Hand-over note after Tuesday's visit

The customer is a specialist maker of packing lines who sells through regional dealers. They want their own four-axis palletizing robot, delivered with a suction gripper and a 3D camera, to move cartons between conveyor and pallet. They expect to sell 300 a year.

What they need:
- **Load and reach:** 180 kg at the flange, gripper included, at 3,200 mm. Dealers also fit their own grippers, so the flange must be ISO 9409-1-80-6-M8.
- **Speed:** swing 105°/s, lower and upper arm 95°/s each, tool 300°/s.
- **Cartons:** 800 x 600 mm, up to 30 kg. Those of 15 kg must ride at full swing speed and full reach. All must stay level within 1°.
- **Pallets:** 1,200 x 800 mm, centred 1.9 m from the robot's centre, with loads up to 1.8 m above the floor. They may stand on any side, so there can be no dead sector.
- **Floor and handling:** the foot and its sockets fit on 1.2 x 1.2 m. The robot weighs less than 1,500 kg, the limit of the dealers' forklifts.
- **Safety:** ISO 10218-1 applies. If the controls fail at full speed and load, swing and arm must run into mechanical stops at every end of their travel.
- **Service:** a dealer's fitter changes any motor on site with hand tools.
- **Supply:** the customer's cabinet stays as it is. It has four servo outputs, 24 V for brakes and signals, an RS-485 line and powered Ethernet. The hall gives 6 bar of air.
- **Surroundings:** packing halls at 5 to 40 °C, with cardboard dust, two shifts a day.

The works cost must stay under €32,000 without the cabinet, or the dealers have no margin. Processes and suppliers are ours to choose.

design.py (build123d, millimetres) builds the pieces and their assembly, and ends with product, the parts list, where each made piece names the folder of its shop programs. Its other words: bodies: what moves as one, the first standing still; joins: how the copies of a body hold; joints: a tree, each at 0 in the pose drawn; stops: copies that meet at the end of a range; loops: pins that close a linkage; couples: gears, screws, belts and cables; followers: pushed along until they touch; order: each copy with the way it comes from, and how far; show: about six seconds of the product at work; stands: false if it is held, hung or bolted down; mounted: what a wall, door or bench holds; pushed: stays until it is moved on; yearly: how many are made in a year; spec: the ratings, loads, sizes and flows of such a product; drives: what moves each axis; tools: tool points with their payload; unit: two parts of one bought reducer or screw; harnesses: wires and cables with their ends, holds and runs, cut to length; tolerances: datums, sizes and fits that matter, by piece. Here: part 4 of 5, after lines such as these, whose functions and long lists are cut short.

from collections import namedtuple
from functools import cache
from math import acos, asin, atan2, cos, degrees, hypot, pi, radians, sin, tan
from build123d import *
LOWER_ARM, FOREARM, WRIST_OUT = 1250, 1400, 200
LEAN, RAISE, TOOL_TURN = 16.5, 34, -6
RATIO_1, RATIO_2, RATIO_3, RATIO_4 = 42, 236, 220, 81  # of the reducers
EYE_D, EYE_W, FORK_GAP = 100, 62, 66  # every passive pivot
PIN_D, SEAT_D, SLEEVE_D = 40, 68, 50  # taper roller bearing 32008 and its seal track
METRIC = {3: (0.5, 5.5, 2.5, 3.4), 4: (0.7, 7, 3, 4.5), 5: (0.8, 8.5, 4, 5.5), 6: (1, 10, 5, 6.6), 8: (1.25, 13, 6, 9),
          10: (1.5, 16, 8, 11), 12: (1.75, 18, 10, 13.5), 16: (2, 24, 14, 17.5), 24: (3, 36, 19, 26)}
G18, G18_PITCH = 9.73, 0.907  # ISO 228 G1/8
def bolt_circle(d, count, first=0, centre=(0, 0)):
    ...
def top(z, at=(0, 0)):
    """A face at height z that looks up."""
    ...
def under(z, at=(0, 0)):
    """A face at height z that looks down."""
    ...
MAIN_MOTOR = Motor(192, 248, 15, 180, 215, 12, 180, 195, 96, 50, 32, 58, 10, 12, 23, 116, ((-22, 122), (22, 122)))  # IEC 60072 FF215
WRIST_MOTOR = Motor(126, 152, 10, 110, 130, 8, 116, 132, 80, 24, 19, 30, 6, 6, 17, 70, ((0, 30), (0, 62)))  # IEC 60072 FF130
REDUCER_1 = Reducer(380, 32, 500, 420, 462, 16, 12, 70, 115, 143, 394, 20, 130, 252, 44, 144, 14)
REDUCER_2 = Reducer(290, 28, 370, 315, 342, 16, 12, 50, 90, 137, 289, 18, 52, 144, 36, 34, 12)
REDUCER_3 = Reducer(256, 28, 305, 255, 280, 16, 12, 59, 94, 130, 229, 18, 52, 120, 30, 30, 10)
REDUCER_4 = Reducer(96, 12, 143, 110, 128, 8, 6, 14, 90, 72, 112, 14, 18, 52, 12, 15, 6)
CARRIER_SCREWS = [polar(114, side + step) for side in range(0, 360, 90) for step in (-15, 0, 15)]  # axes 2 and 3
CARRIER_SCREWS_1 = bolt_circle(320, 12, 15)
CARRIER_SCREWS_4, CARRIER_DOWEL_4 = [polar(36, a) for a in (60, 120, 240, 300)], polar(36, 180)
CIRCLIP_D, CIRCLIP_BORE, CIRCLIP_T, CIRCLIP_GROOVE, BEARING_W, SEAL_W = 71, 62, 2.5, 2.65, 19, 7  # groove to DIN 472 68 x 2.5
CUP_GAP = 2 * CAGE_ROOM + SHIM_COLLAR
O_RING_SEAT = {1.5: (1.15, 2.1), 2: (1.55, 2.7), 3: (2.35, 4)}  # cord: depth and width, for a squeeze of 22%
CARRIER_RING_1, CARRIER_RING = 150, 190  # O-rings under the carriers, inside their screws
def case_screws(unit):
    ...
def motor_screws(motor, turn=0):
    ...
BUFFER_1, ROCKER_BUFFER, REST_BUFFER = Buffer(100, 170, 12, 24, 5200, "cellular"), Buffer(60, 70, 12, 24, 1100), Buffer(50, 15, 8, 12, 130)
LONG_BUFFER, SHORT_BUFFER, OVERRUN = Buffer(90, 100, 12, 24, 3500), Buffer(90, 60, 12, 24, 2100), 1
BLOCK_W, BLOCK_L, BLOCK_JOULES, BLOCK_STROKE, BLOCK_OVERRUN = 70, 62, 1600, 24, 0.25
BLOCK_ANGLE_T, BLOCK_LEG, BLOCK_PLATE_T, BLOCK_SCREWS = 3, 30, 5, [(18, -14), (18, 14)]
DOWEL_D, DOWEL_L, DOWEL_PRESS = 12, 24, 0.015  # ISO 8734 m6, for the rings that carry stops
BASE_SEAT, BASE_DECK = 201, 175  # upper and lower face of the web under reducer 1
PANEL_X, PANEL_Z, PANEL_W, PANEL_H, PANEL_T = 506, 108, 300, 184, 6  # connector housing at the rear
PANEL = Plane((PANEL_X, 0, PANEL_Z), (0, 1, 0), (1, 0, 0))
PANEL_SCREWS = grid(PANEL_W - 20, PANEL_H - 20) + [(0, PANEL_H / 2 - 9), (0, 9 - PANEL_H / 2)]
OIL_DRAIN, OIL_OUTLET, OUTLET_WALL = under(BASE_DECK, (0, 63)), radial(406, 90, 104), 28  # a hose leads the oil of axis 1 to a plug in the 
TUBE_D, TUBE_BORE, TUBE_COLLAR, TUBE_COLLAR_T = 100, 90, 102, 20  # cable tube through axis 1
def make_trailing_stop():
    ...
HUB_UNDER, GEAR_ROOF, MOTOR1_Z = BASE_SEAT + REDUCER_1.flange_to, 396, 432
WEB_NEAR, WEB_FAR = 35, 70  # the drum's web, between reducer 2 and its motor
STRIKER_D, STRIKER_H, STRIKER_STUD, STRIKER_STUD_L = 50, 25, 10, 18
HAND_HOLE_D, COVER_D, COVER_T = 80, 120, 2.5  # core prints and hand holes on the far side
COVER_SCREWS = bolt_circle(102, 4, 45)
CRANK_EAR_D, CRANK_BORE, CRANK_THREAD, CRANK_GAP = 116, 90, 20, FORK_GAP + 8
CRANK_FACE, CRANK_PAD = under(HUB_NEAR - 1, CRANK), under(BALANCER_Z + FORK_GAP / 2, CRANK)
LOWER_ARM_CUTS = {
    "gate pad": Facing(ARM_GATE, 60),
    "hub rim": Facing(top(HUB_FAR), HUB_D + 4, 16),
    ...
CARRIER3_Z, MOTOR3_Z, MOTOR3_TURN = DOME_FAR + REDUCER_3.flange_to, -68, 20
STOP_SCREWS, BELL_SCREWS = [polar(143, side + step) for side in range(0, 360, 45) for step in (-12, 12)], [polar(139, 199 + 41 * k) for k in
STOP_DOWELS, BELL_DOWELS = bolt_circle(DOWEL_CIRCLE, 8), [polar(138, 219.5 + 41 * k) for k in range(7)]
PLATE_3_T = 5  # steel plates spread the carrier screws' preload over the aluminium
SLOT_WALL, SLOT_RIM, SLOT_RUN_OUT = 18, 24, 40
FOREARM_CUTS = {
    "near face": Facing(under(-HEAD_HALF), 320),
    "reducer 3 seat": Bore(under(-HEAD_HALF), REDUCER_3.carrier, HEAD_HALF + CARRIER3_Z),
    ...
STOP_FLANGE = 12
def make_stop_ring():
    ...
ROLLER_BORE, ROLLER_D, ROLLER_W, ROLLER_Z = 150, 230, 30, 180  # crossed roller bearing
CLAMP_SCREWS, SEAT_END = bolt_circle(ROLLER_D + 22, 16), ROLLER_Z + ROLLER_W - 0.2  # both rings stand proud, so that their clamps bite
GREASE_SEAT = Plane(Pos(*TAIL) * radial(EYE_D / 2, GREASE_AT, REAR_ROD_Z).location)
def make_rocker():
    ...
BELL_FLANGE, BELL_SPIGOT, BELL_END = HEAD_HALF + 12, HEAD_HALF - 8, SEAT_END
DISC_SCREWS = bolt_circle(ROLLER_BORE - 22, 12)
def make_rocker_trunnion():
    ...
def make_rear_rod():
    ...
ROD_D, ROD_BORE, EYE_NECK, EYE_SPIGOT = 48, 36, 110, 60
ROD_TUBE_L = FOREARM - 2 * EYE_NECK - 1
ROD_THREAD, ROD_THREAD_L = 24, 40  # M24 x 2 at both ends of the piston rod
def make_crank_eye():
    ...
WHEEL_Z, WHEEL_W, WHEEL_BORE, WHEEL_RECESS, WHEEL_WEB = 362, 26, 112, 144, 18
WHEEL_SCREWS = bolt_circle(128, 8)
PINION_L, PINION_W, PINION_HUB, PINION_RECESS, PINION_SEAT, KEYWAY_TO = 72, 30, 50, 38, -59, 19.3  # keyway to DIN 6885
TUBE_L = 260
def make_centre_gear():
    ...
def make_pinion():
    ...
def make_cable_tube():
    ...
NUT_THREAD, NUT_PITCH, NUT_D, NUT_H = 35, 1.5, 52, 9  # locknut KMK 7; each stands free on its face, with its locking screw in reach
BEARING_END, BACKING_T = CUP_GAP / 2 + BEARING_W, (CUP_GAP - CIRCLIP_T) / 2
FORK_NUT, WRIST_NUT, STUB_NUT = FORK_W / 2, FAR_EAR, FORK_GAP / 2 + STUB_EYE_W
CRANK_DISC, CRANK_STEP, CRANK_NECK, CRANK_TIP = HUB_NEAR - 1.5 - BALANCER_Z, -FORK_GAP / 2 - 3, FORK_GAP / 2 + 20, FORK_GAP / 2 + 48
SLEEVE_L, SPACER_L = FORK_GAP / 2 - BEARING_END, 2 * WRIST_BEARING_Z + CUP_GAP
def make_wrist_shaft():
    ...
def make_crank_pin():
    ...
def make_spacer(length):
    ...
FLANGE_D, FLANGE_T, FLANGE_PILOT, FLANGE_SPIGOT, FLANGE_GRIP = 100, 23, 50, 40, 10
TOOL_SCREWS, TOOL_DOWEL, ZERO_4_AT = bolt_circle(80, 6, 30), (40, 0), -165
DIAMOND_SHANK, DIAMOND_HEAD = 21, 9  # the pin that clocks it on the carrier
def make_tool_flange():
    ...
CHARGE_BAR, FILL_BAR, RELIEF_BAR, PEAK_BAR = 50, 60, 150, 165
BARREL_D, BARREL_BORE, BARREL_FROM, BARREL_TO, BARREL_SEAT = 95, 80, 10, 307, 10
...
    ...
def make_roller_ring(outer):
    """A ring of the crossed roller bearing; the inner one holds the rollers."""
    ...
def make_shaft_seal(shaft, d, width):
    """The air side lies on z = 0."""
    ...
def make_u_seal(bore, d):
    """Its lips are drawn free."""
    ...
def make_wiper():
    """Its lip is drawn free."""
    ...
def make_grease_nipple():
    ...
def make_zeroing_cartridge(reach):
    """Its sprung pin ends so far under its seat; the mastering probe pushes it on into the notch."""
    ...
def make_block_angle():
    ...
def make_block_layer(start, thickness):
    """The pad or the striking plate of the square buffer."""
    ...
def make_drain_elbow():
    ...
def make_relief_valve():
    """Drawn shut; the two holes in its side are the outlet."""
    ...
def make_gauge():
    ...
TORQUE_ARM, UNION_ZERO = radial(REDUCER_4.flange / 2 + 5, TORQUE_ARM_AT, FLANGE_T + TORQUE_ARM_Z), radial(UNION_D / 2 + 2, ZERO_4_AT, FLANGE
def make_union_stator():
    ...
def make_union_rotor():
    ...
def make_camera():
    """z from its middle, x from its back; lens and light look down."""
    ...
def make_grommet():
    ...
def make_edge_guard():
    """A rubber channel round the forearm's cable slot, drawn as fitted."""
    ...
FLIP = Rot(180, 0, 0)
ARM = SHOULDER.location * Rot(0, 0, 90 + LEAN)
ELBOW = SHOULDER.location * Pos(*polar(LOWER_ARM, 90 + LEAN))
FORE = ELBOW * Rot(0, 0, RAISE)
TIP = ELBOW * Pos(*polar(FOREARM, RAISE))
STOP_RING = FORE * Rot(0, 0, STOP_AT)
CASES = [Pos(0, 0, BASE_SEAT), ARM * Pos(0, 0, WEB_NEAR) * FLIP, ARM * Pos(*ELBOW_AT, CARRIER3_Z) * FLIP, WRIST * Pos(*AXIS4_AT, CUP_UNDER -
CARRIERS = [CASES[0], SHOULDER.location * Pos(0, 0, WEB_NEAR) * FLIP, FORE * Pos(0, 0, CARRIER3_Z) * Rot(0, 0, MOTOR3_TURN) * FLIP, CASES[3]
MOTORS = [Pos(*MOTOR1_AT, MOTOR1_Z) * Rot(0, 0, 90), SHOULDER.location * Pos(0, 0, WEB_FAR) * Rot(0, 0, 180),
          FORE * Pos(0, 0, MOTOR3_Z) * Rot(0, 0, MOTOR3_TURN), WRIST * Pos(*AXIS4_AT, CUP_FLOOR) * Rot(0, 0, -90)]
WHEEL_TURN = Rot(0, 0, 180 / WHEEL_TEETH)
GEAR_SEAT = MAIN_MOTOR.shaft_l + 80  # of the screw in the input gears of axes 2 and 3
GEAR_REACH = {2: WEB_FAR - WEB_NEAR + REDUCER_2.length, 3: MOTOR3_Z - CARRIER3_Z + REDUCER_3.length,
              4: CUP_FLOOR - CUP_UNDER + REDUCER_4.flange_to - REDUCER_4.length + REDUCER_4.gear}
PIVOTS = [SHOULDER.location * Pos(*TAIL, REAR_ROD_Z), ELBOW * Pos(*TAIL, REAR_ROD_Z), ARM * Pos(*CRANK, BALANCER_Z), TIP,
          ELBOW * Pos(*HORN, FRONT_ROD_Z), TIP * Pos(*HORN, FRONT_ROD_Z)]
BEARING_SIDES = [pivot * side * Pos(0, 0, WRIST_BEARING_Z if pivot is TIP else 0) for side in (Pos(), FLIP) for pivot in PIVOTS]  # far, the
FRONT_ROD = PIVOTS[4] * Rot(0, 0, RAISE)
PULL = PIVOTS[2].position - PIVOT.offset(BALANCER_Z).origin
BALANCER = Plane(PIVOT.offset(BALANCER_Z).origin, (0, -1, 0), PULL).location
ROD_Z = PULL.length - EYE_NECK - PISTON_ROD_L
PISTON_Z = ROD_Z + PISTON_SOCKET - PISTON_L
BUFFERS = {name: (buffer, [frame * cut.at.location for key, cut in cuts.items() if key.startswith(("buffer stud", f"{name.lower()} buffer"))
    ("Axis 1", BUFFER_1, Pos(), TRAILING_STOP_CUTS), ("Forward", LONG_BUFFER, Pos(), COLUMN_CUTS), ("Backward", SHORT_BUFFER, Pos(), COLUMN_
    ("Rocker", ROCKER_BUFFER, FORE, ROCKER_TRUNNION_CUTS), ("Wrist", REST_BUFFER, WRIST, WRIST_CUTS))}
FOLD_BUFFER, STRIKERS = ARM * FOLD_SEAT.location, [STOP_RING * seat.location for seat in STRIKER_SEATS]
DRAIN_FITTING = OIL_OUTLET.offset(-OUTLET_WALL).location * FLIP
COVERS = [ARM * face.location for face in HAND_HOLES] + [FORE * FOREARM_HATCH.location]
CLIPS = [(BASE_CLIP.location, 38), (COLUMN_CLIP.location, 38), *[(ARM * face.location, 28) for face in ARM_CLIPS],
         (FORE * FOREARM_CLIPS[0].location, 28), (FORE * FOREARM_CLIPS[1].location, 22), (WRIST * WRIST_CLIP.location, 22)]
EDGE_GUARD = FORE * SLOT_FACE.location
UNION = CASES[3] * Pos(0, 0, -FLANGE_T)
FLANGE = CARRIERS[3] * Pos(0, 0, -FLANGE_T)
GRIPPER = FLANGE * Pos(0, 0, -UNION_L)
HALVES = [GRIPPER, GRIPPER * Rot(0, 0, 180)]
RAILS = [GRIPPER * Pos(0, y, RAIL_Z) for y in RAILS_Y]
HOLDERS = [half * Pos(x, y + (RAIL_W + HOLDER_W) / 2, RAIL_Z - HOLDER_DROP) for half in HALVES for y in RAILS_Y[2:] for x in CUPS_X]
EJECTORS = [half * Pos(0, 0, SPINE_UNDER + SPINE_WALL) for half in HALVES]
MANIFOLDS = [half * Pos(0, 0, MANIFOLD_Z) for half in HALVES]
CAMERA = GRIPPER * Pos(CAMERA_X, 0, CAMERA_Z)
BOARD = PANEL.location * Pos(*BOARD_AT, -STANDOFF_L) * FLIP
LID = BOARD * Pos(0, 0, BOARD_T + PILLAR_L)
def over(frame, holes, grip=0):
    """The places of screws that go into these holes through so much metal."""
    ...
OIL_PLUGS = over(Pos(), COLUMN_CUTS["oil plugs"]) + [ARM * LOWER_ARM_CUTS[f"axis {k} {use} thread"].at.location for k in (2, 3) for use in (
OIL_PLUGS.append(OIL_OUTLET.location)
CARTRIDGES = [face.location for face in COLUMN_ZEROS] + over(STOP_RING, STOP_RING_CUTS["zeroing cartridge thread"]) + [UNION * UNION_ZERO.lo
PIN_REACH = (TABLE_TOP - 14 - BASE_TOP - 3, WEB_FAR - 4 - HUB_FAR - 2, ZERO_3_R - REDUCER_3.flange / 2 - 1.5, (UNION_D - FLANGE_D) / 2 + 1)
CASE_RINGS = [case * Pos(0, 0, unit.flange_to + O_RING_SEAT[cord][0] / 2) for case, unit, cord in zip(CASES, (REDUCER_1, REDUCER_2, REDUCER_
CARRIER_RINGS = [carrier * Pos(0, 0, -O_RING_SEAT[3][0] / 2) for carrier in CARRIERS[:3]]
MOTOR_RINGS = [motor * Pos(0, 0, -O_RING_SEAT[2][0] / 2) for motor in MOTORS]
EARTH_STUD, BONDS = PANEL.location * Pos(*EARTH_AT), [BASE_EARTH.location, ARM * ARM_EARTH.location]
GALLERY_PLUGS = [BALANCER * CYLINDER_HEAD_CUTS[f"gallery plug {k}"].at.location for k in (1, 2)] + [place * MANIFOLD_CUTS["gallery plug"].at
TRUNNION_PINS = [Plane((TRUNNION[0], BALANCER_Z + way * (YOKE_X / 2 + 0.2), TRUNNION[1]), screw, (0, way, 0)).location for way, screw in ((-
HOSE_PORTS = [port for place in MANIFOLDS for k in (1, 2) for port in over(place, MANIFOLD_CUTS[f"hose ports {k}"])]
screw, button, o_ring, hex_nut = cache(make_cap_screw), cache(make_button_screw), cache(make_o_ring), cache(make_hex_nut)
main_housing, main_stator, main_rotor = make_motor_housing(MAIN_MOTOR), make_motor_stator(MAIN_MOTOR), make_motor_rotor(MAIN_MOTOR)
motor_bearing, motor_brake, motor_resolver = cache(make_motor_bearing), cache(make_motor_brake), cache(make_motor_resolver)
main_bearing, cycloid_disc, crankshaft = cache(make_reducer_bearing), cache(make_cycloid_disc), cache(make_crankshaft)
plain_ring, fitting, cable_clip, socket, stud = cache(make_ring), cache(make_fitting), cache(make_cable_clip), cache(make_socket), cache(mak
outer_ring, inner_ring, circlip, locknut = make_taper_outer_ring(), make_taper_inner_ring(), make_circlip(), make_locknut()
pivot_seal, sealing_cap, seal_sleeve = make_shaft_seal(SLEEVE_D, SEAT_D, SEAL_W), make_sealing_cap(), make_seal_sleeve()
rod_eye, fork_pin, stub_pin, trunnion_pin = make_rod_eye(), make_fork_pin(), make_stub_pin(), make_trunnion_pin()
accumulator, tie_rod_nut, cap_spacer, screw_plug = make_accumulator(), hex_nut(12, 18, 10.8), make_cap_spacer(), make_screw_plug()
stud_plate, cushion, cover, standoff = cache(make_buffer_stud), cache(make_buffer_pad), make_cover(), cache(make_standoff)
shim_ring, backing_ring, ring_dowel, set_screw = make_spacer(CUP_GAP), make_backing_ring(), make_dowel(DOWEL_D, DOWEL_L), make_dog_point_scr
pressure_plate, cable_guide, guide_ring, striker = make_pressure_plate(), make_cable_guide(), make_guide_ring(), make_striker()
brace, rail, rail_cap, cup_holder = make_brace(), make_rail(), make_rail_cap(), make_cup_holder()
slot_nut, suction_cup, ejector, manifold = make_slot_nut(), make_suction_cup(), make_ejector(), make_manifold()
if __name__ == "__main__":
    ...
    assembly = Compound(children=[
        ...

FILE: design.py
        *[place * main_stator for place in MOTORS[:3]],  # Main motor stator
        *[place * main_rotor for place in MOTORS[:3]],  # Main motor rotor
        *[place * motor_brake(MAIN_MOTOR) for place in MOTORS[:3]],  # Main motor brake
        *[place * motor_resolver(MAIN_MOTOR) for place in MOTORS[:3]],  # Main motor resolver
        *[place * seat * motor_bearing(MAIN_MOTOR) for place in MOTORS[:3] for seat in motor_bearing_places(MAIN_MOTOR)],  # Main motor bearing
        *[place * Pos(*p, MAIN_MOTOR.thick) * screw(12, 35) for place in MOTORS[:3] for p in motor_screws(MAIN_MOTOR)],  # Main motor screw
        MOTORS[3] * make_motor_housing(WRIST_MOTOR),  # Wrist motor housing-1
        MOTORS[3] * make_motor_stator(WRIST_MOTOR),  # Wrist motor stator-1
        MOTORS[3] * make_motor_rotor(WRIST_MOTOR),  # Wrist motor rotor-1
        MOTORS[3] * motor_brake(WRIST_MOTOR),  # Wrist motor brake-1
        MOTORS[3] * motor_resolver(WRIST_MOTOR),  # Wrist motor resolver-1
        *[MOTORS[3] * seat * motor_bearing(WRIST_MOTOR) for seat in motor_bearing_places(WRIST_MOTOR)],  # Wrist motor bearing
        *[MOTORS[3] * Pos(*p, WRIST_MOTOR.thick) * screw(8, 25) for p in motor_screws(WRIST_MOTOR)],  # Wrist motor screw

        CASES[0] * make_reducer_case(REDUCER_1),  # Reducer 1 case-1
        CARRIERS[0] * make_reducer_carrier(REDUCER_1),  # Reducer 1 carrier-1
        CASES[0] * Pos(0, 0, REDUCER_1.plate + 3) * make_reducer_seal(REDUCER_1),  # Reducer 1 seal-1
        *[CASES[0] * Pos(0, 0, z) * main_bearing(REDUCER_1) for z in reducer_levels(REDUCER_1)[:2]],  # Reducer 1 main bearing
        *[CARRIERS[0] * place * cycloid_disc(REDUCER_1) for place in disc_places(REDUCER_1)],  # Reducer 1 disc
        *[CARRIERS[0] * Pos(*p) * crankshaft(REDUCER_1) for p in bolt_circle(REDUCER_1.cranks, 3)],  # Reducer 1 crankshaft
        CARRIERS[0] * WHEEL_TURN * make_input_sleeve(),  # Reducer 1 input gear-1
        *[CASES[0] * Pos(*p, REDUCER_1.flange_from) * FLIP * screw(12, 70) for p in case_screws(REDUCER_1)],  # Axis 1 case screw
        *[CARRIERS[0] * Pos(*p, BASE_DECK - BASE_SEAT) * FLIP * screw(16, 50) for p in CARRIER_SCREWS_1],  # Axis 1 carrier screw

        CASES[1] * make_reducer_case(REDUCER_2),  # Reducer 2 case-1
        CARRIERS[1] * make_reducer_carrier(REDUCER_2),  # Reducer 2 carrier-1
        CASES[1] * Pos(0, 0, REDUCER_2.plate + 3) * make_reducer_seal(REDUCER_2),  # Reducer 2 seal-1
        *[CASES[1] * Pos(0, 0, z) * main_bearing(REDUCER_2) for z in reducer_levels(REDUCER_2)[:2]],  # Reducer 2 main bearing
        *[CARRIERS[1] * place * cycloid_disc(REDUCER_2) for place in disc_places(REDUCER_2)],  # Reducer 2 disc
        *[CARRIERS[1] * Pos(*p) * crankshaft(REDUCER_2) for p in bolt_circle(REDUCER_2.cranks, 3)],  # Reducer 2 crankshaft
        MOTORS[1] * make_input_gear(REDUCER_2, MAIN_MOTOR, GEAR_REACH[2], GEAR_SEAT),  # Reducer 2 input gear-1
        *[CASES[1] * Pos(*p, REDUCER_2.flange_from) * FLIP * screw(12, 65) for p in case_screws(REDUCER_2)],  # Axis 2 case screw
        *[CARRIERS[1] * Pos(*p, WEB_NEAR - WEB_FAR) * FLIP * screw(16, 60) for p in CARRIER_SCREWS],  # Axis 2 carrier screw

        CASES[2] * make_reducer_case(REDUCER_3),  # Reducer 3 case-1
        CARRIERS[2] * make_reducer_carrier(REDUCER_3),  # Reducer 3 carrier-1
        CASES[2] * Pos(0, 0, REDUCER_3.plate + 3) * make_reducer_seal(REDUCER_3),  # Reducer 3 seal-1
        *[CASES[2] * Pos(0, 0, z) * main_bearing(REDUCER_3) for z in reducer_levels(REDUCER_3)[:2]],  # Reducer 3 main bearing
        *[CARRIERS[2] * place * cycloid_disc(REDUCER_3) for place in disc_places(REDUCER_3)],  # Reducer 3 disc
        *[CARRIERS[2] * Pos(*p) * crankshaft(REDUCER_3) for p in bolt_circle(REDUCER_3.cranks, 3)],  # Reducer 3 crankshaft
        MOTORS[2] * make_input_gear(REDUCER_3, MAIN_MOTOR, GEAR_REACH[3], GEAR_SEAT),  # Reducer 3 input gear-1
        *[CASES[2] * Pos(*p, REDUCER_3.flange_from) * FLIP * screw(12, 60) for p in case_screws(REDUCER_3)],  # Axis 3 case screw
        *[MOTORS[2] * Rot(0, 0, 90 * k) * pressure_plate for k in range(4)],  # Pressure plate
        *[CARRIERS[2] * Pos(*p, CARRIER3_Z - MOTOR3_Z - PLATE_3_T) * FLIP * screw(16, 50) for p in CARRIER_SCREWS],  # Axis 3 carrier screw

        CASES[3] * make_reducer_case(REDUCER_4),  # Reducer 4 case-1
        CARRIERS[3] * make_reducer_carrier(REDUCER_4),  # Reducer 4 carrier-1
        CASES[3] * Pos(0, 0, REDUCER_4.plate + 3) * make_reducer_seal(REDUCER_4),  # Reducer 4 seal-1
        *[CASES[3] * Pos(0, 0, z) * main_bearing(REDUCER_4) for z in reducer_levels(REDUCER_4)[:2]],  # Reducer 4 main bearing
        *[CARRIERS[3] * place * cycloid_disc(REDUCER_4) for place in disc_places(REDUCER_4)],  # Reducer 4 disc
        *[CARRIERS[3] * Pos(*p) * crankshaft(REDUCER_4) for p in bolt_circle(REDUCER_4.cranks, 3)],  # Reducer 4 crankshaft
        MOTORS[3] * make_input_gear(REDUCER_4, WRIST_MOTOR, GEAR_REACH[4], GEAR_REACH[4]),  # Reducer 4 input gear-1
        *[CASES[3] * Pos(*p, REDUCER_4.flange_from + CASE_SINK_4) * FLIP * screw(6, 80) for p in case_screws(REDUCER_4)],  # Axis 4 case screw

        CASE_RINGS[0] * o_ring(REDUCER_1.pilot, 3),  # Case 1 O-ring-1
        CASE_RINGS[1] * o_ring(REDUCER_2.pilot, 3),  # Case 2 O-ring-1
        CASE_RINGS[2] * o_ring(REDUCER_3.pilot, 3),  # Case 3 O-ring-1
        CARRIER_RINGS[0] * o_ring(CARRIER_RING_1, 3),  # Base O-ring-1
        *[place * o_ring(CARRIER_RING, 3) for place in CARRIER_RINGS[1:]],  # Carrier O-ring
        *[place * o_ring(MAIN_MOTOR.pilot, 2) for place in MOTOR_RINGS[:3]],  # Motor O-ring
        *[place * o_ring(WRIST_MOTOR.pilot, 2) for place in (CASE_RINGS[3], MOTOR_RINGS[3])],  # Wrist O-ring
        Pos(0, 0, BASE_SEAT - TUBE_COLLAR_T) * make_cable_tube(),  # Cable tube-1
        *[face.location * cable_guide for face in (under(BASE_DECK), top(BASE_SEAT - TUBE_COLLAR_T + TUBE_L))],  # Cable guide
        Pos(0, 0, GEAR_ROOF + 12) * FLIP * make_shaft_seal(TUBE_D, 120, 12),  # Cable tube seal-1
        Pos(0, 0, WHEEL_Z) * WHEEL_TURN * make_centre_gear(),  # Centre gear-1
        *[WHEEL_TURN * Pos(*p, WHEEL_Z + WHEEL_WEB) * screw(6, 30) for p in WHEEL_SCREWS],  # Centre gear screw
        MOTORS[0] * make_pinion(),  # Pinion-1
        MOTORS[0] * Pos(0, 0, PINION_SEAT - 8) * plain_ring(37, 13, 8),  # Pinion washer-1
        MOTORS[0] * Pos(0, 0, PINION_SEAT - 8) * FLIP * screw(12, 30),  # Pinion screw-1
        *[place * Pos(0, 0, -GEAR_SEAT) * FLIP * screw(12, 100) for place in MOTORS[1:3]],  # Input gear screw
        MOTORS[3] * Pos(0, 0, -GEAR_REACH[4]) * FLIP * screw(6, 30),  # Wrist input gear screw-1

        STOP_RING * make_stop_ring(),  # Stop ring-1
        *[place * screw(8, 25) for place in over(FORE, FOREARM_CUTS["stop ring screws"], STOP_FLANGE)],  # Stop ring screw
        *[place * ring_dowel for side in ("stop ring", "trunnion") for place in over(FORE, FOREARM_CUTS[f"{side} dowels"], -DOWEL_L / 2)],  # Ring dowel
        Location() * make_trailing_stop(),  # Trailing stop-1
        *[place * stud_plate(BUFFER_1) for place in BUFFERS["Axis 1"][1]],  # Axis 1 buffer stud
        *[place * cushion(BUFFER_1) for place in BUFFERS["Axis 1"][1]],  # Axis 1 buffer pad
        *[place * stud_plate(LONG_BUFFER) for place in BUFFERS["Forward"][1]],  # Forward buffer stud
        *[place * cushion(LONG_BUFFER) for place in BUFFERS["Forward"][1]],  # Forward buffer pad
        *[place * stud_plate(SHORT_BUFFER) for place in BUFFERS["Backward"][1]],  # Backward buffer stud
        *[place * cushion(SHORT_BUFFER) for place in BUFFERS["Backward"][1]],  # Backward buffer pad
        *[place * striker for place in STRIKERS],  # Striker
        FOLD_BUFFER * make_block_angle(),  # Axis 3 buffer angle-1
        FOLD_BUFFER * make_block_layer(BLOCK_ANGLE_T, BLOCK_L - BLOCK_ANGLE_T - BLOCK_PLATE_T),  # Axis 3 buffer pad-1
        FOLD_BUFFER * make_block_layer(BLOCK_L - BLOCK_PLATE_T, BLOCK_PLATE_T),  # Axis 3 buffer plate-1
        *[place * screw(8, 20) for place in over(ARM, LOWER_ARM_CUTS["buffer screws"], BLOCK_ANGLE_T)],  # Buffer screw
        *[place * stud_plate(ROCKER_BUFFER) for place in BUFFERS["Rocker"][1]],  # Rocker buffer stud
        *[place * cushion(ROCKER_BUFFER) for place in BUFFERS["Rocker"][1]],  # Rocker buffer pad
        *[place * stud_plate(REST_BUFFER) for place in BUFFERS["Wrist"][1]],  # Wrist buffer stud
        *[place * cushion(REST_BUFFER) for place in BUFFERS["Wrist"][1]],  # Wrist buffer pad
        OIL_DRAIN.location * make_drain_elbow(),  # Drain elbow-1
        DRAIN_FITTING * fitting(12, 9, 17, 5, 15, 22, 7),  # Drain fitting-1
        *[place * Pos(0, 0, -1) * stud(12, 10, 6) for place in OIL_PLUGS],  # Oil plug
        CARTRIDGES[0] * make_zeroing_cartridge(PIN_REACH[0]),  # Zeroing cartridge 1-1
        CARTRIDGES[1] * make_zeroing_cartridge(PIN_REACH[1]),  # Zeroing cartridge 2-1
        CARTRIDGES[2] * make_zeroing_cartridge(PIN_REACH[2]),  # Zeroing cartridge 3-1
        CARTRIDGES[3] * make_zeroing_cartridge(PIN_REACH[3]),  # Zeroing cartridge 4-1
        *[place * cover for place in COVERS],  # Cover
        *[place * Pos(*p, COVER_T) * button(5, 12) for place in COVERS for p in COVER_SCREWS],  # Cover screw

        FORE * make_rocker_trunnion(),  # Rocker trunnion-1
        *[FORE * Pos(*p, BELL_FLANGE) * screw(8, 30) for p in BELL_SCREWS],  # Rocker trunnion screw
        ELBOW * make_rocker(),  # Rocker-1

        ELBOW * GREASE_SEAT.location * make_grease_nipple(),  # Grease nipple-1
        ELBOW * Pos(0, 0, ROLLER_Z) * make_roller_ring(True),  # Rocker bearing outer ring-1
        FORE * Pos(0, 0, ROLLER_Z) * make_roller_ring(False),  # Rocker bearing inner ring-1
        ELBOW * Pos(0, 0, ROLLER_Z + ROLLER_W) * make_clamp_ring(),  # Clamp ring-1
        *[ELBOW * Pos(*p, ROLLER_Z + ROLLER_W + CLAMP_RING_T) * screw(8, 25) for p in CLAMP_SCREWS],  # Clamp ring screw
        FORE * Pos(0, 0, ROLLER_Z + ROLLER_W) * make_clamp_disc(),  # Clamp disc-1
        *[FORE * Pos(*p, ROLLER_Z + ROLLER_W + CLAMP_DISC_T) * screw(8, 25) for p in DISC_SCREWS],  # Clamp disc screw
        PIVOTS[0] * Rot(0, 0, 90 + LEAN) * make_rear_rod(),  # Rear rod-1
        FRONT_ROD * Plane.YZ.offset((FOREARM - ROD_TUBE_L) / 2).location * plain_ring(ROD_D, ROD_BORE, ROD_TUBE_L),  # Front rod tube-1
        *[FRONT_ROD * end * rod_eye for end in (Pos(), Pos(FOREARM, 0) * Rot(0, 0, 180))],  # Rod eye
        *[place * fork_pin for place in PIVOTS[:2]],  # Fork pin
        PIVOTS[2] * make_crank_pin(),  # Crank pin-1
        PIVOTS[3] * make_wrist_shaft(),  # Wrist shaft-1
        *[place * stub_pin for place in PIVOTS[4:]],  # Stub pin
        *[PIVOTS[k] * Pos(0, 0, z) * locknut for k, z in ((0, FORK_NUT), (1, FORK_NUT), (3, WRIST_NUT), (4, STUB_NUT), (5, STUB_NUT))],  # Locknut
        *[side * circlip for side in BEARING_SIDES[:6] + BEARING_SIDES[9:10]],  # Circlip
        *[place * Pos(0, 0, -CUP_GAP / 2) * shim_ring for place in PIVOTS if place is not TIP],  # Shim ring
        TIP * Pos(0, 0, -SPACER_L / 2) * make_spacer(SPACER_L),  # Bearing spacer-1
        *[side * Pos(0, 0, CIRCLIP_T / 2) * backing_ring for side in BEARING_SIDES],  # Backing ring
        *[side * Pos(0, 0, CUP_GAP / 2) * outer_ring for side in BEARING_SIDES],  # Pivot bearing outer ring
        *[side * Pos(0, 0, CUP_GAP / 2) * inner_ring for side in BEARING_SIDES],  # Pivot bearing inner ring
        *[side * Pos(0, 0, BEARING_END) * seal_sleeve for side in BEARING_SIDES[:10]],  # Seal sleeve
        *[side * Pos(0, 0, EYE_W / 2) * FLIP * pivot_seal for side in BEARING_SIDES[:10]],  # Pivot seal
        *[side * Pos(0, 0, EYE_W / 2) * FLIP * sealing_cap for side in BEARING_SIDES[10:]],  # Sealing cap

        BALANCER * make_yoke(),  # Yoke-1
        *[BALANCER * YOKE_CUTS[f"bush seat {k}"].at.offset(-BUSH_L).location * plain_ring(BUSH_D, PIN_D, BUSH_L) for k in (1, 2)],  # Trunnion bush
        *[place * trunnion_pin for place in TRUNNION_PINS],  # Trunnion pin
        *[place * TRUNNION_PIN_CUTS["hole for the set screw"].at.offset(30 - DOG_POINT_L).location * set_screw for place in TRUNNION_PINS],  # Trunnion set screw
        BALANCER * YOKE_CUTS["breather"].at.location * fitting(G18, 6, 13, 4, 11, 12),  # Breather-1
        BALANCER * make_barrel(),  # Barrel-1
        BALANCER * Pos(0, 0, BARREL_RING_Z + RING_GROOVE / 2) * o_ring(90, 3),  # Barrel O-ring-1
        BALANCER * make_cylinder_head(),  # Cylinder head-1
        BALANCER * Pos(0, 0, ROD_SEAL_Z + 1) * make_u_seal(PIN_D, ROD_SEAL_D),  # Rod seal-1
        BALANCER * Pos(0, 0, GLAND_TO - WIPER_W) * make_wiper(),  # Wiper-1
        *[BALANCER * Pos(*p, GLAND_TO) * fitting(12, 12, 17, 8, 16, 28) for p in COUPLINGS],  # Test coupling
        BALANCER * Pos(0, 0, GUIDE_Z) * plain_ring(BUSH_D, PIN_D, GUIDE_L),  # Guide bush-1
        *[BALANCER * Pos(*p, GLAND_FROM + 20) * stud(12, 375) for p in TIE_RODS],  # Tie rod
        *[BALANCER * Pos(*p, -YOKE_Z / 2) * FLIP * tie_rod_nut for p in TIE_RODS],  # Tie rod nut
        *[BALANCER * Pos(*p, GLAND_FROM) * FLIP * accumulator for p in BOTTLES],  # Accumulator
        *[place * screw_plug for place in GALLERY_PLUGS],  # Gallery plug
        BALANCER * Pos(*GAUGE_AT, GLAND_TO) * make_gauge(),  # Pressure gauge-1
        BALANCER * RELIEF_PORT.location * make_relief_valve(),  # Relief valve-1
        BALANCER * Pos(0, 0, PISTON_Z) * make_piston(),  # Piston-1
        BALANCER * Pos(0, 0, PISTON_Z + PISTON_SEAL_Z + 7) * FLIP * make_u_seal(PISTON_SEAL_D, BARREL_BORE),  # Piston seal-1
        *[BALANCER * Pos(0, 0, PISTON_Z + z) * guide_ring for z in BANDS_Z],  # Guide ring
        BALANCER * Pos(0, 0, ROD_Z + ROD_RING_Z + RING_GROOVE / 2) * o_ring(35, 3),  # Rod O-ring-1
        BALANCER * Pos(0, 0, ROD_Z) * make_piston_rod(),  # Piston rod-1
        BALANCER * Pos(0, 0, PULL.length) * Rot(0, 90, 0) * make_crank_eye(),  # Crank eye-1
        BALANCER * make_shroud(),  # Shroud-1
        BALANCER * Pos(0, 0, GLAND_TO) * make_shroud_end(),  # Shroud end-1
        *[BALANCER * Pos(*p, GLAND_TO + END_T) * screw(6, 12) for p in SHROUD_SCREWS],  # Shroud screw
        *[BALANCER * Pos(*p, -YOKE_Z / 2 - CAP_SPACER_L) * cap_spacer for p in CAP_SCREWS],  # Cap spacer
        BALANCER * Pos(0, 0, -YOKE_Z / 2 - CAP_SPACER_L - END_T) * make_shroud_cap(),  # Shroud cap-1
        *[place * screw(8, 160) for place in over(BALANCER, YOKE_CUTS["cap screws"], CAP_SPACER_L + END_T)],  # Shroud cap screw

        PANEL.location * make_connector_panel(),  # Connector panel-1
        *[PANEL.location * Pos(*p, PANEL_T) * screw(6, 16) for p in PANEL_SCREWS],  # Panel screw
        PANEL.location * Pos(*POWER_SOCKETS[0], PANEL_T) * socket(25, 30, 23, 6, MOTOR_KEYS[0]),  # Motor socket 1-1
        PANEL.location * Pos(*POWER_SOCKETS[1], PANEL_T) * socket(25, 30, 23, 6, MOTOR_KEYS[1]),  # Motor socket 2-1
        PANEL.location * Pos(*POWER_SOCKETS[2], PANEL_T) * socket(25, 30, 23, 6, MOTOR_KEYS[2]),  # Motor socket 3-1
        PANEL.location * Pos(*POWER_SOCKETS[3], PANEL_T) * socket(25, 30, 23, 6, MOTOR_KEYS[3]),  # Motor socket 4-1
        PANEL.location * Pos(*DATA_SOCKETS[0], PANEL_T) * socket(16, 19, 12, 4, 135, 4),  # Bus socket-1
        PANEL.location * Pos(*DATA_SOCKETS[1], PANEL_T) * socket(16, 19, 12, 8, 22.5),  # Tool socket-1
        PANEL.location * Pos(*DATA_SOCKETS[2], PANEL_T) * socket(16, 19, 12, 8, 45),  # Ethernet socket-1
        PANEL.location * Pos(*AIR_INLET, PANEL_T) * fitting(16, PANEL_T + 2, 19, 4, 14, 20, 6, PANEL_T + 14),  # Air inlet-1
        EARTH_STUD * Pos(0, 0, -2 * LUG_T) * FLIP * screw(8, 30),  # Earth screw-1
        EARTH_STUD * Pos(0, 0, PANEL_T + EARTH_NUT_H) * plain_ring(16, 8.4, 1.6),  # Earth washer-1
        *[EARTH_STUD * Pos(0, 0, PANEL_T + z) * hex_nut(8, 13, EARTH_NUT_H) for z in (0, EARTH_NUT_H + 1.6)],  # Earth nut
        *[place * Pos(0, 0, LUG_T) * screw(6, 12) for place in BONDS],  # Bonding screw
        *[PANEL.location * Pos(*BOARD_AT) * FLIP * Pos(*p) * standoff(STANDOFF_L) for p in BOARD_SCREWS],  # Standoff
        BOARD * make_resolver_board(),  # Resolver board-1
        *[BOARD * Pos(*p, BOARD_T) * standoff(PILLAR_L) for p in BOARD_SCREWS],  # Lid pillar
        PANEL.location * Pos(*BOX_AT, -BOX_L) * make_resolver_box(),  # Resolver box-1
        LID * make_box_lid(),  # Box lid-1
        *[LID * Pos(*p, PANEL_T) * socket(16, 19, 12, 8, 22.5, 4) for p in RESOLVER_SOCKETS],  # Resolver socket
        *[LID * Pos(*p, PANEL_T) * screw(3, 12) for p in BOARD_SCREWS],  # Lid screw
        *[place * cable_clip(d) for place, d in CLIPS[:2]],  # Large cable clip
        *[place * cable_clip(d) for place, d in CLIPS[2:5]],  # Medium cable clip
        *[place * cable_clip(d) for place, d in CLIPS[5:]],  # Small cable clip
        *[place * Pos(0, 0, 2) * screw(6, 12) for place, _ in CLIPS],  # Clip screw
        EDGE_GUARD * make_edge_guard(),  # Edge guard-1

        FLANGE * make_tool_flange(),  # Tool flange-1
        FLANGE * Pos(*CARRIER_DOWEL_4, FLANGE_T - DIAMOND_SHANK) * make_diamond_pin(8, DIAMOND_SHANK, DIAMOND_HEAD),  # Flange dowel-1
        *[FLANGE * Pos(*p, FLANGE_T - FLANGE_GRIP) * FLIP * screw(12, 30) for p in CARRIER_SCREWS_4],  # Flange screw
        UNION * make_union_stator(),  # Rotary union stator-1
        FLANGE * make_union_rotor(),  # Rotary union rotor-1
        UNION * TORQUE_ARM.location * screw(6, 16),  # Torque arm screw-1
        GRIPPER * Pos(0, 0, -PLATE_T - SPINE_WALL - TOOL_RING_T) * make_pressure_ring(),  # Pressure ring-1
        *[GRIPPER * Pos(*p, -PLATE_T - SPINE_WALL - TOOL_RING_T) * FLIP * screw(8, 120) for p in TOOL_SCREWS],  # Tool screw

        GRIPPER * make_spine(),  # Spine-1
        GRIPPER * Pos(0, 0, -PLATE_T) * make_gripper_plate(),  # Gripper plate-1
        *[half * Pos(0, y + BRACE_T / 2, SPINE_UNDER) * Rot(90, 0, 0) * brace for half in HALVES for y in RAILS_Y],  # Brace
        *[place * rail for place in RAILS],  # Rail
        *[place * Pos(way * x, 0, -RAIL_H / 2) * FLIP * screw(5, 40) for place in RAILS for x in RAIL_SCREWS for way in (1, -1)],  # Rail screw
        *[place * Rot(0, 0, turn) * Plane.YZ.offset(RAIL_L / 2).location * rail_cap for turn in (0, 180) for place in RAILS],  # Rail cap
        *[place * cup_holder for place in HOLDERS],  # Cup holder
        *[place * HOLDER_CUTS["screw hole"].at.location * button(5, 25) for place in HOLDERS],  # Holder screw
        *[place * HOLDER_CUTS["screw hole"].at.offset(-HOLDER_W - SLOT_LIP).location * slot_nut for place in HOLDERS],  # Slot nut
        *[place * Pos(0, 0, -HOLDER_H / 2) * FLIP * fitting(G18, 7.5, 14, 5, 8, 14, 4) for place in HOLDERS],  # Cup nipple
        *[place * Pos(0, 0, -HOLDER_H / 2) * FLIP * suction_cup for place in HOLDERS],  # Suction cup
        *[place * fitting(G18, 6, 13, 5, 11.8, 19, 4.5) for place in [holder * Pos(0, 0, HOLDER_H / 2) for holder in HOLDERS] + HOSE_PORTS],  # Hose fitting
        *[place * ejector for place in EJECTORS],  # Ejector
        *[place * Pos(*SUCTION_AT, EJECTOR_H - O_RING_SEAT[1.5][0] / 2) * o_ring(9, 1.5) for place in EJECTORS],  # Ejector O-ring
        *[place * manifold for place in MANIFOLDS],  # Manifold
        *[half * Pos(*p, SPINE_UNDER) * FLIP * screw(5, 45) for half in HALVES for p in EJECTOR_SCREWS],  # Ejector screw
        GRIPPER * make_camera_bracket(),  # Camera bracket-1
        *[GRIPPER * Pos(*p, SPINE_UNDER - BRACKET_T) * FLIP * screw(5, 10) for p in BRACKET_SCREWS],  # Bracket screw
        CAMERA * make_camera(),  # Camera-1
        GRIPPER * SPINE_CUTS["way for the camera plug"].at.location * make_grommet(),  # Grommet-1
        *[GRIPPER * Pos(CAMERA_X + BRACKET_T, y, CAMERA_SCREW_Z) * Rot(0, 90, 0) * screw(5, 12) for _, y in BRACKET_SCREWS],  # Camera screw
    ])


# ---------------------------------------------------------------- the product
ORANGE, BLACK, GREY, STEEL = "#f79400 paint", "black paint", "#5e5f64 paint", "ground steel"
IRON, CAST, BAR, SHEET, EXTRUDED = "ductile iron", "aluminium A356", "aluminium 6061-T6", "aluminium 5052-H32", "aluminium 6063-T6"  # A356 in temper T6
MILD, S355, C45, ALLOY = "mild steel S235", "structural steel S355", "steel C45", "alloy steel 42CrMo4"
ABOVE, BELOW, FAR, NEAR, BACK, FRONT = [0, 0, 1], [0, 0, -1], [0, 1, 0], [0, -1, 0], [1, 0, 0], [-1, 0, 0]


def spot(place, *point):
    return [round(v, 3) for v in (place * Pos(*point)).position]


def way(place, *direction):
    return [round(v, 6) for v in (place * Pos(*direction)).position - place.position]


def some(name, first, last=None):
    return [f"{name}-{k}" for k in range(first, (last or first) + 1)]


def one(*names):
    return [f"{name}-1" for name in names]


def thread(male, d, start, end, pitch=None, at=Pos()):
    return {"male": male, "d": d, "pitch": pitch or METRIC[d][0], "from": spot(at, 0, 0, start), "to": spot(at, 0, 0, end)}


def made(name, material, finish, *threads):
    return {name: {"folder": name.lower().replace(" ", "_"), "material": material, "finish": finish, **({"threads": list(threads)} if threads else {})}}


def bought(name, what, material, finish, grams, *threads, **more):
    return {name: {"bought": what, "material": material, "finish": finish, "grams": grams, **({"threads": list(threads)} if threads else {}), **more}}


def motor_pieces(name, motor, what, grams):
    parts = [("housing", "aluminium", BLACK), ("stator", "electrical steel", "copper"), ("rotor", "steel", STEEL), ("brake", "steel", "zinc steel"),
             ("resolver", "steel", "brass"), ("bearing", "bearing steel", STEEL)]
    threads = {"rotor": [thread(False, motor.end_screw, -motor.shaft_l, motor.end_screw + 16 - motor.shaft_l)]}
    return {k: v for (part, *look), g in zip(parts, grams) for k, v in bought(f"{name} {part}", what, *look, g, *threads.get(part, [])).items()}


def reducer_pieces(axis, unit, what, grams):
    places, d, deep = carrier_threads(unit)
    parts = [("case", "steel", BLACK), ("carrier", "steel", "blackened steel"), ("seal", "rubber", "black rubber"), ("main bearing", "bearing steel", STEEL),
             ("disc", "bearing steel", STEEL), ("crankshaft", "steel", STEEL), ("input gear", "steel", STEEL)]
    threads = {"carrier": [thread(False, d, 0, deep, at=Pos(*p)) for p in places]}
    if unit is REDUCER_1:
        threads["input gear"] = [thread(False, 6, 0, -14, at=Pos(*p, WHEEL_Z - BASE_SEAT)) for p in WHEEL_SCREWS]
    if unit is REDUCER_4:
        threads["case"] = [thread(False, 6, -5, -18, at=Pos(0, 0, -FLANGE_T) * TORQUE_ARM.location)]
    return {k: v for (part, *look), g in zip(parts, grams) for k, v in bought(f"Reducer {axis} {part}", what, *look, g, *threads.get(part, [])).items()}


def buffer_pieces(place, buffer):
    area = pi * buffer.d ** 2 / 4000
    what = f"{buffer.kind} polyurethane stop buffer {buffer.d} x {buffer.high}, {buffer.joules} J, with M{buffer.stud} stud"
    return {**bought(f"{place} buffer stud", what, "steel", ORANGE, round(23.5 * area + 1.5 * buffer.stud), thread(True, buffer.stud, 0, -buffer.stud_l)),
            **bought(f"{place} buffer pad", what, "TPU", "#f79400 plastic", round((0.65 if buffer.kind == "cellular" else 1.2) * area * (buffer.high - 3)))}


# Screws are class 10.9 and tie rods 8.8. All but the earth screws go in with threadlocker, and so do strikers, buffer studs, the crank pin and both ends of the piston rod.
# Each locknut is turned with a hook spanner while a face spanner holds its pin, and is then locked by the screw in its rim.
SCREWS = {
    "Main motor screw": "M12x35", "Wrist motor screw": "M8x25", "Axis 1 case screw": "M12x70", "Axis 2 case screw": "M12x65", "Axis 3 case screw": "M12x60",
    "Axis 4 case screw": "M6x80", "Axis 1 carrier screw": "M16x50", "Axis 2 carrier screw": "M16x60", "Axis 3 carrier screw": "M16x50", "Centre gear screw": "M6x30",
    "Pinion screw": "M12x30", "Input gear screw": "M12x100", "Wrist input gear screw": "M6x30", "Stop ring screw": "M8x25", "Rocker trunnion screw": "M8x30",
    "Clamp ring screw": "M8x25", "Clamp disc screw": "M8x25", "Shroud screw": "M6x12", "Shroud cap screw": "M8x160", "Panel screw": "M6x16", "Earth screw": "M8x30",
    "Lid screw": "M3x12", "Clip screw": "M6x12", "Flange screw": "M12x30", "Torque arm screw": "M6x16", "Tool screw": "M8x120", "Rail screw": "M5x40",
    "Ejector screw": "M5x45", "Bracket screw": "M5x10", "Camera screw": "M5x12", "Bonding screw": "M6x12", "Buffer screw": "M8x20",
}
TAPER_BEARING, ROLLER_BEARING = "taper roller bearing 32008, 40 x 68 x 19", "crossed roller bearing 150 x 230 x 30, split outer ring, sealed, 156 kN static"
BLOCK_BUFFER = f"solid polyurethane stop buffer {BLOCK_W} x {BLOCK_W} x {BLOCK_L}, {BLOCK_JOULES} J in {BLOCK_STROKE} mm, with steel angle and striking plate"
ROTARY_UNION = "rotary union with slip ring for robot flanges: 1 air passage 10 bar, 6 rings 24 V 2 A, Gigabit Ethernet"
SUCTION_CUP = "flat suction pad for cartons, 40 mm, NBR, on a G1/8 nipple with sealing ring and a flow valve that shuts an uncovered pad"
PIECES = {
    **made("Base", IRON, BLACK), **made("Column", IRON, ORANGE), **made("Forearm", CAST, GREY), **made("Wrist", CAST, ORANGE),
    **made("Lower arm", CAST, ORANGE, thread(False, CRANK_THREAD, -18, -52, 1.5, CRANK_PAD.location)),
    **made("Stop ring", IRON, ORANGE), **made("Striker", C45, ORANGE, thread(True, STRIKER_STUD, -4, -STRIKER_STUD_L)),
    **made("Rocker", CAST, ORANGE), **made("Rocker trunnion", IRON, GREY), **made("Rear rod", CAST, ORANGE),
    **made("Rod eye", CAST, GREY), **made("Crank eye", IRON, BLACK, thread(False, ROD_THREAD, EYE_NECK, EYE_NECK - ROD_THREAD_L - 3, 2, Plane.YZ.location)),
    **made("Cable tube", C45, STEEL), **made("Centre gear", ALLOY, "steel"), **made("Pinion", "case-hardening steel 16MnCr5", "steel"),
    **made("Fork pin", ALLOY, ORANGE), **made("Wrist shaft", ALLOY, ORANGE), **made("Stub pin", ALLOY, "blackened steel"),
    **made("Crank pin", ALLOY, ORANGE, thread(True, CRANK_THREAD, CRANK_NECK, CRANK_TIP, 1.5)),
    **made("Seal sleeve", C45, STEEL), **made("Bearing spacer", C45, "steel"), **made("Tool flange", ALLOY, "blackened steel"),
    **made("Cover", SHEET, ORANGE), **made("Clamp ring", MILD, "blackened steel"), **made("Clamp disc", MILD, "blackened steel"),
    **made("Cylinder head", C45, "blackened steel", *[thread(False, 12, 0, 23, at=Pos(*p, GLAND_FROM)) for p in TIE_RODS]),
    **made("Yoke", C45, "blackened steel"), **made("Barrel", S355, "steel"), **made("Trunnion pin", ALLOY, ORANGE),
    **made("Piston", C45, "steel", thread(False, ROD_THREAD, PISTON_L - PISTON_SOCKET, 0, 2)),
    **made("Piston rod", ALLOY, "chrome", thread(True, ROD_THREAD, -5, -ROD_THREAD_L, 2), thread(True, ROD_THREAD, 5, ROD_THREAD_L, 2, Pos(0, 0, PISTON_ROD_L))),
    **made("Shroud", "steel DC01", GREY), **made("Shroud end", MILD, GREY), **made("Shroud cap", MILD, GREY), **made("Cap spacer", MILD, "zinc steel"),
    **made("Connector panel", SHEET, BLACK), **made("Resolver board", "FR4", "green"),
    **made("Resolver box", EXTRUDED, "aluminium"), **made("Box lid", SHEET, "aluminium"), **made("Cable guide", "acetal (POM)", "black plastic"), **made("Trailing stop", IRON, BLACK),
    **made("Shim ring", C45, STEEL), **made("Backing ring", C45, STEEL), **made("Pressure plate", S355, "blackened steel"), **made("Pressure ring", S355, "blackened steel"),
    **made("Spine", EXTRUDED, ORANGE), **made("Gripper plate", BAR, ORANGE), **made("Brace", BAR, ORANGE), **made("Rail", EXTRUDED, "anodised aluminium"),
    **made("Cup holder", BAR, "grey anodised aluminium"), **made("Manifold", BAR, "black anodised aluminium"), **made("Camera bracket", S355, BLACK),

    **motor_pieces("Main motor", MAIN_MOTOR, "AC servo motor 400 V 4.9 kW, 22 N m at standstill, 60 peak, 4500 rpm at most, with 24 V brake of 40 N m, resolver and shaft seal, flange FF215",
                   (7900, 9700, 6300, 3200, 180, 370)),
    **motor_pieces("Wrist motor", WRIST_MOTOR, "AC servo motor 400 V 1.5 kW, 4.7 N m, 14 peak, 4500 rpm at most, with 24 V brake of 6 N m, resolver and shaft seal, flange FF130",
                   (2400, 2100, 1550, 700, 180, 130)),
    **reducer_pieces(1, REDUCER_1, f"hollow cycloidal reducer {RATIO_1}:1, 3500 N m, with main bearings", (35700, 62000, 250, 3000, 10200, 2200, 5400)),
    **reducer_pieces(2, REDUCER_2, f"cycloidal reducer {RATIO_2}:1, 4400 N m, with main bearings", (20600, 33400, 150, 1800, 6400, 1700, 1200)),
    **reducer_pieces(3, REDUCER_3, f"cycloidal reducer {RATIO_3}:1, 3700 N m, with main bearings and zero notch", (14400, 21500, 120, 1400, 3000, 1000, 990)),
    **reducer_pieces(4, REDUCER_4, f"cycloidal reducer {RATIO_4}:1, 245 N m, with main bearings for 1300 N m of tilt, greased for life", (4100, 2250, 30, 370, 135, 90, 120)),
    **{name: {"bought": f"ISO4762 {size}", "finish": "blackened steel"} for name, size in SCREWS.items()},
    "Cover screw": {"bought": "ISO7380 M5x12"}, "Holder screw": {"bought": "ISO7380 M5x25"},
    "Tie rod": {"bought": "ROD M12x375"}, "Tie rod nut": {"bought": "ISO4032 M12"}, "Earth washer": {"bought": "ISO7089 M8"},
    "Earth nut": {"bought": "ISO4032 M8"},
    **bought("Flange dowel", "hardened diamond locating pin 8 x 30, shank p6, head g6", "steel", STEEL, 10), **bought("Ring dowel", "hardened dowel pin ISO 8734, 12 x 24", "steel", STEEL, 21),
    **{f"{name} O-ring": {"bought": f"ORING {bore}x{cord}"} for name, bore, cord in (
        ("Case 1", REDUCER_1.pilot, 3), ("Case 2", REDUCER_2.pilot, 3), ("Case 3", REDUCER_3.pilot, 3), ("Base", CARRIER_RING_1, 3), ("Carrier", CARRIER_RING, 3),
        ("Motor", MAIN_MOTOR.pilot, 2), ("Wrist", WRIST_MOTOR.pilot, 2), ("Barrel", 90, 3), ("Rod", 35, 3), ("Ejector", 9, 1.5))},
    **bought("Pivot bearing outer ring", TAPER_BEARING, "bearing steel 100Cr6", STEEL, 89), **bought("Pivot bearing inner ring", TAPER_BEARING, "bearing steel 100Cr6", STEEL, 181),
    **bought("Rocker bearing outer ring", ROLLER_BEARING, "bearing steel", STEEL, 2900), **bought("Rocker bearing inner ring", ROLLER_BEARING, "bearing steel", STEEL, 2400),
    **bought("Locknut", "bearing locknut KMK 7, M35 x 1.5, with its own locking insert", "steel", "blackened steel", 78, thread(False, NUT_THREAD, 0, NUT_H, NUT_PITCH)),
    **bought("Circlip", "bore circlip without lugs, 68 x 2.5, for the groove 71 of DIN 472", "spring steel", "blackened steel", 17, flexible=True),
    **bought("Pinion washer", "hardened shaft end washer 13 x 37 x 8", "steel", "blackened steel", 59),
    **bought("Pivot seal", "rotary shaft seal 50 x 68 x 7, type A, nbr", "rubber", "black rubber", 25),
    **bought("Cable tube seal", "rotary shaft seal 100 x 120 x 12, type A, nbr", "rubber", "black rubber", 91),
    **bought("Sealing cap", "end cap seal 68 x 8, nbr", "rubber", GREY, 35),
    **bought("Rod seal", "hydraulic rod seal 40 x 50 x 7, polyurethane u-cup, 400 bar", "TPU", "blue plastic", 5),
    **bought("Piston seal", "hydraulic piston seal 80 x 70 x 7, polyurethane u-cup, 400 bar", "TPU", "blue plastic", 9),
    **bought("Wiper", "rod wiper 40 x 50 x 7/10, polyurethane in a steel case", "TPU", "black plastic", 12),
    **bought("Guide ring", "split guide ring 80 x 77 x 9.5, bronze-filled PTFE strip", "PTFE", "brown plastic", 10, flexible=True),
    **bought("Test coupling", "hydraulic test and filling coupling with check valve and cap, 400 bar, M12x1.5 with captive seal", "steel", "blackened steel", 55, thread(True, 12, 0, -12, 1.5)),
    **bought("Grease nipple", "funnel grease nipple DIN 3405 A, M8x1", "steel", "blackened steel", 3, thread(True, 8, 0, -6, 1)),
    **bought("Relief valve", f"hydraulic safety relief valve, type-tested and sealed at {RELIEF_BAR} bar, 70 l/min, M{RELIEF_THREAD}x1.5 with captive seal", "steel", "zinc steel", 230,
             thread(True, RELIEF_THREAD, 0, -12, 1.5)),
    **bought("Breather", "sintered bronze breather G1/8", "bronze", "brass", 12, thread(True, G18, 0, -6, G18_PITCH)),
    **bought("Trunnion set screw", "dog point set screw ISO 4028, M12 x 30, 45H", "steel", "blackened steel", 22, thread(True, 12, 0, DOG_POINT_L - 30)),
    **bought("Trunnion bush", "wrapped composite bush 40 x 44 x 40", "steel with bronze and PTFE lining", "tin-plated steel", 79),
    **bought("Guide bush", "wrapped composite bush 40 x 44 x 20", "steel with bronze and PTFE lining", "tin-plated steel", 40),
    **bought("Front rod tube", f"high-modulus carbon-fibre tube {ROD_D} x {ROD_BORE} x {ROD_TUBE_L}, 200 GPa", "carbon fibre", GREY, 1450),

    **{name: piece for place, (buffer, _) in BUFFERS.items() for name, piece in buffer_pieces(place, buffer).items()},
    **bought("Axis 3 buffer angle", BLOCK_BUFFER, "steel", ORANGE, 160), **bought("Axis 3 buffer pad", BLOCK_BUFFER, "TPU", "#f79400 plastic", 317),
    **bought("Axis 3 buffer plate", BLOCK_BUFFER, "steel", ORANGE, 192),
    **bought("Drain elbow", "swivel elbow for 10 mm oil hose, taper thread M12x1.5 with sealant", "brass", "nickel", 42, thread(True, 12, 0, -9, 1.5)),
    **bought("Drain fitting", "straight fitting for 10 mm oil hose, taper thread M12x1.5 with sealant", "brass", "nickel", 34, thread(True, 12, 0, -9, 1.5)),
    **bought("Oil plug", "taper screw plug DIN906 M12x1.5, steel, sealant-coated, with magnet", MILD, "blackened steel", 7, thread(True, 12, 0, -10, 1.5)),
    **bought("Gallery plug", "screw plug DIN908 M12x1.5, steel, with sealing ring", MILD, "blackened steel", 14, thread(True, 12, 0, -12, 1.5)),
    **{name: piece for axis, reach in enumerate(PIN_REACH, 1) for name, piece in bought(
        f"Zeroing cartridge {axis}", f"gauge cartridge M8 for mastering, reach {reach:g}, stroke 6, with cap", "steel", "blackened steel", round(10 + 0.2 * reach), thread(True, 8, 0, -8)).items()},
    **bought("Accumulator", f"hydraulic bladder accumulator 1.2 l, 210 bar, nitrogen at {CHARGE_BAR} bar for oil from {FILL_BAR} bar up, port M22x1.5 with captive seal", "steel", BLACK, 3400,
             thread(True, 22, 0, -12, 1.5)),
    **bought("Pressure gauge", "pressure gauge 50 mm, 250 bar, back entry M12x1.5 with captive seal", "stainless steel", "stainless steel", 140, thread(True, 12, 0, -12, 1.5)),
    **{name: piece for axis, key in enumerate(MOTOR_KEYS, 1) for name, piece in bought(
        f"Motor socket {axis}", f"M23 bulkhead feed-through, 6 pins, 630 V 28 A, keyed at {key} degrees, thread M25x1.5", "brass", "nickel", 90, thread(True, 25, 0, -PANEL_T - 2, 1.5)).items()},
    **{name: piece for use, what, grams in (("Bus", "panel socket with leads, 4 pins, B-coded", 25), ("Resolver", "panel socket with leads, 8 pins, A-coded", 25),
                                           ("Tool", "bulkhead feed-through, 8 pins, A-coded", 30), ("Ethernet", "bulkhead feed-through, 8 pins, X-coded", 30))
       for name, piece in bought(f"{use} socket", f"M12 {what}, screened, thread M16x1.5", "brass", "nickel", grams, thread(True, 16, 0, -PANEL_T - 2, 1.5)).items()},
    **bought("Air inlet", "push-in bulkhead fitting, 8 mm tube, 10 bar, thread M16x1.5", "brass", "nickel", 40, thread(True, 16, 0, -PANEL_T - 2, 1.5)),
    **{name: piece for use, length, grams in (("Standoff", STANDOFF_L, 2), ("Lid pillar", PILLAR_L, 11)) for name, piece in bought(
        use, f"hexagon standoff M3 x {length}, male and female", "brass", "nickel", grams, thread(True, 3, 0, -6), thread(False, 3, length, length - 7)).items()},
    **bought("Large cable clip", "cushioned loop clip for a 38 mm bundle, M6", "steel", "blackened steel", 23),
    **bought("Medium cable clip", "cushioned loop clip for a 28 mm bundle, M6", "steel", "blackened steel", 18),
    **bought("Small cable clip", "cushioned loop clip for a 22 mm bundle, M6", "steel", "blackened steel", 15),
    **bought("Rotary union stator", ROTARY_UNION, "aluminium", BLACK, 1000, thread(False, 8, 0, -8.5, at=UNION_ZERO.location)),
    **bought("Rotary union rotor", ROTARY_UNION, "steel", BLACK, 3000),
    **bought("Grommet", "rubber grommet for a 28 mm hole in a 5 mm wall", "rubber", "black rubber", 6),
    **bought("Edge guard", f"rubber edge channel for a wall of {SLOT_WALL}, 435 long", "rubber", "black rubber", 27),
    **bought("Rail cap", "end cap for 20 x 30 profile, with ribbed pegs", "PA6", "black plastic", 8),
    **bought("Slot nut", "T-slot nut for profile, slot 5, M5, steel", "mild steel", "zinc steel", 2.2, thread(False, 5, 0.8, -3.7)),
    **bought("Cup nipple", SUCTION_CUP, "brass", "blackened steel", 12, thread(True, G18, 0, -7.5, G18_PITCH)),
    **bought("Suction cup", SUCTION_CUP, "nitrile rubber", "black rubber", 4.8),
    **bought("Hose fitting", "push-in pneumatic fitting G1/8, 6 mm tube, straight, 10 bar, with sealing ring", "brass", "blackened steel", 14, thread(True, G18, 0, -6, G18_PITCH)),
    **bought("Ejector", "compact vacuum ejector 6 bar, with normally open 24 V 1.3 W valve, automatic blow-off, vacuum switch and silencer", "PA6", "black plastic", 320),
    **bought("Camera", "time-of-flight 3D camera, power over Ethernet 15 W, M12 socket", "aluminium", "#1668b0 paint", 1900,
             *[thread(False, 5, 0, -9, at=Pos(0, y, CAMERA_SCREW_Z - CAMERA_Z) * Rot(0, 90, 0)) for _, y in BRACKET_SCREWS]),
}


def motor_of(axis):
    """The standing parts of a motor, its rotor, and its screws."""
    name, k = ("Wrist motor", 1) if axis == 4 else ("Main motor", axis)
    standing = [f"{name} {part}-{k}" for part in ("housing", "stator", "brake", "resolver")] + some(f"{name} bearing", 2 * k - 1, 2 * k)
    return standing, some(f"{name} rotor", k), some(f"{name} screw", 4 * k - 3, 4 * k)


def case_of(axis):
    return one(f"Reducer {axis} case", f"Reducer {axis} seal") + some(f"Reducer {axis} main bearing", 1, 2)


def carrier_of(axis):
    return one(f"Reducer {axis} carrier") + some(f"Reducer {axis} disc", 1, 2) + some(f"Reducer {axis} crankshaft", 1, 3)


def pressed_in_eye(k):
    return [f"Pivot bearing outer ring-{k}", f"Pivot bearing outer ring-{k + 6}", f"Pivot seal-{k}", f"Pivot seal-{k + 6}" if k < 5 else f"Sealing cap-{k - 4}"]


def in_eye(k):
    """What stays with the eye of pivot k."""
    return [f"Circlip-{k}", f"Backing ring-{k}", f"Backing ring-{k + 6}", *pressed_in_eye(k)]


def buffers_of(place):
    return [copy for part in ("stud", "pad") for copy in some(f"{place} buffer {part}", 1, len(BUFFERS[place][1]))]


def between_rings(k):
    return "Bearing spacer-1" if k == 4 else f"Shim ring-{k - (k > 4)}"


def on_pin(k):
    return [between_rings(k), f"Pivot bearing inner ring-{k}", f"Pivot bearing inner ring-{k + 6}"] + [f"Seal sleeve-{n}" for n in (k, k + 6) if n <= 10]


CASE_SCREWS = {axis: some(f"Axis {axis} case screw", 1, 8 if axis == 4 else 16) for axis in (1, 2, 3, 4)}
HUB_SCREWS = {axis: some(f"Axis {axis} carrier screw", 1, 12) for axis in (1, 2, 3)}
BLOCK_PARTS = one("Axis 3 buffer angle", "Axis 3 buffer pad", "Axis 3 buffer plate")
RING_SCREWS, RING_DOWELS = some("Stop ring screw", 1, len(STOP_SCREWS)), some("Ring dowel", 1, len(STOP_DOWELS + BELL_DOWELS))
STANDING = {axis: motor_of(axis)[0] + motor_of(axis)[2] for axis in (1, 2, 3, 4)}
# Discs and crankshafts ride with their carrier, and the bearings of motors and reducers stay with the housing
BODIES = {
    "base": one("Base"),
    "trailing stop": one("Trailing stop") + buffers_of("Axis 1"),
    "column": one("Column", "Cable tube seal", "Case 1 O-ring", "Carrier O-ring", "Zeroing cartridge 1", "Zeroing cartridge 2") + case_of(1) + CASE_SCREWS[1] + carrier_of(2)
    + HUB_SCREWS[2] + STANDING[1] + STANDING[2] + in_eye(1) + some("Oil plug", 1, 2) + some("Motor O-ring", 1, 2)
    + some("Trunnion pin", 1, 2) + some("Trunnion set screw", 1, 2) + ["Large cable clip-2", "Clip screw-2"] + buffers_of("Forward") + buffers_of("Backward"),
    "lower arm": one("Lower arm", "Crank pin") + case_of(2) + CASE_SCREWS[2] + case_of(3) + CASE_SCREWS[3] + on_pin(3) + some("Oil plug", 3, 6)
    + some("Cover", 1, 2) + some("Cover screw", 1, 8) + some("Medium cable clip", 1, 2) + some("Clip screw", 3, 4)
    + ["Case 2 O-ring-1", "Case 3 O-ring-1", "Bonding screw-2"] + BLOCK_PARTS + some("Buffer screw", 1, 2),
    "forearm": one("Forearm", "Stop ring", "Rocker trunnion", "Rocker bearing inner ring", "Clamp disc") + carrier_of(3) + HUB_SCREWS[3] + STANDING[3] + in_eye(4)
    + RING_SCREWS + some("Rocker trunnion screw", 1, 8) + some("Clamp disc screw", 1, 12) + some("Striker", 1, 2) + buffers_of("Rocker")
    + some("Cover screw", 9, 12) + some("Clip screw", 5, 6) + ["Circlip-7", "Cover-3", "Zeroing cartridge 3-1", "Medium cable clip-3", "Small cable clip-1"]
    + ["Carrier O-ring-2", "Motor O-ring-3", "Edge guard-1"] + RING_DOWELS + some("Pressure plate", 1, 4),
    "wrist": one("Wrist", "Wrist shaft", "Rotary union stator", "Torque arm screw") + case_of(4) + CASE_SCREWS[4] + STANDING[4] + on_pin(4) + on_pin(6)
    + ["Stub pin-2", "Locknut-3", "Locknut-5", "Zeroing cartridge 4-1", "Small cable clip-2", "Clip screw-7"] + some("Wrist O-ring", 1, 2) + buffers_of("Wrist"),
    "gripper": one("Tool flange", "Flange dowel", "Rotary union rotor", "Spine", "Gripper plate", "Pressure ring", "Camera bracket", "Camera", "Grommet") + carrier_of(4) + [
        copy for name, count in {"Flange screw": 4, "Tool screw": 6, "Brace": 8, "Rail": 4, "Rail screw": 16, "Rail cap": 8, "Cup holder": 16, "Holder screw": 16, "Slot nut": 16,
                                 "Cup nipple": 16, "Suction cup": 16, "Hose fitting": 32, "Ejector": 2, "Manifold": 2, "Ejector screw": 4, "Bracket screw": 2,
                                 "Camera screw": 2, "Ejector O-ring": 2}.items() for copy in some(name, 1, count)] + some("Gallery plug", 3, 4),
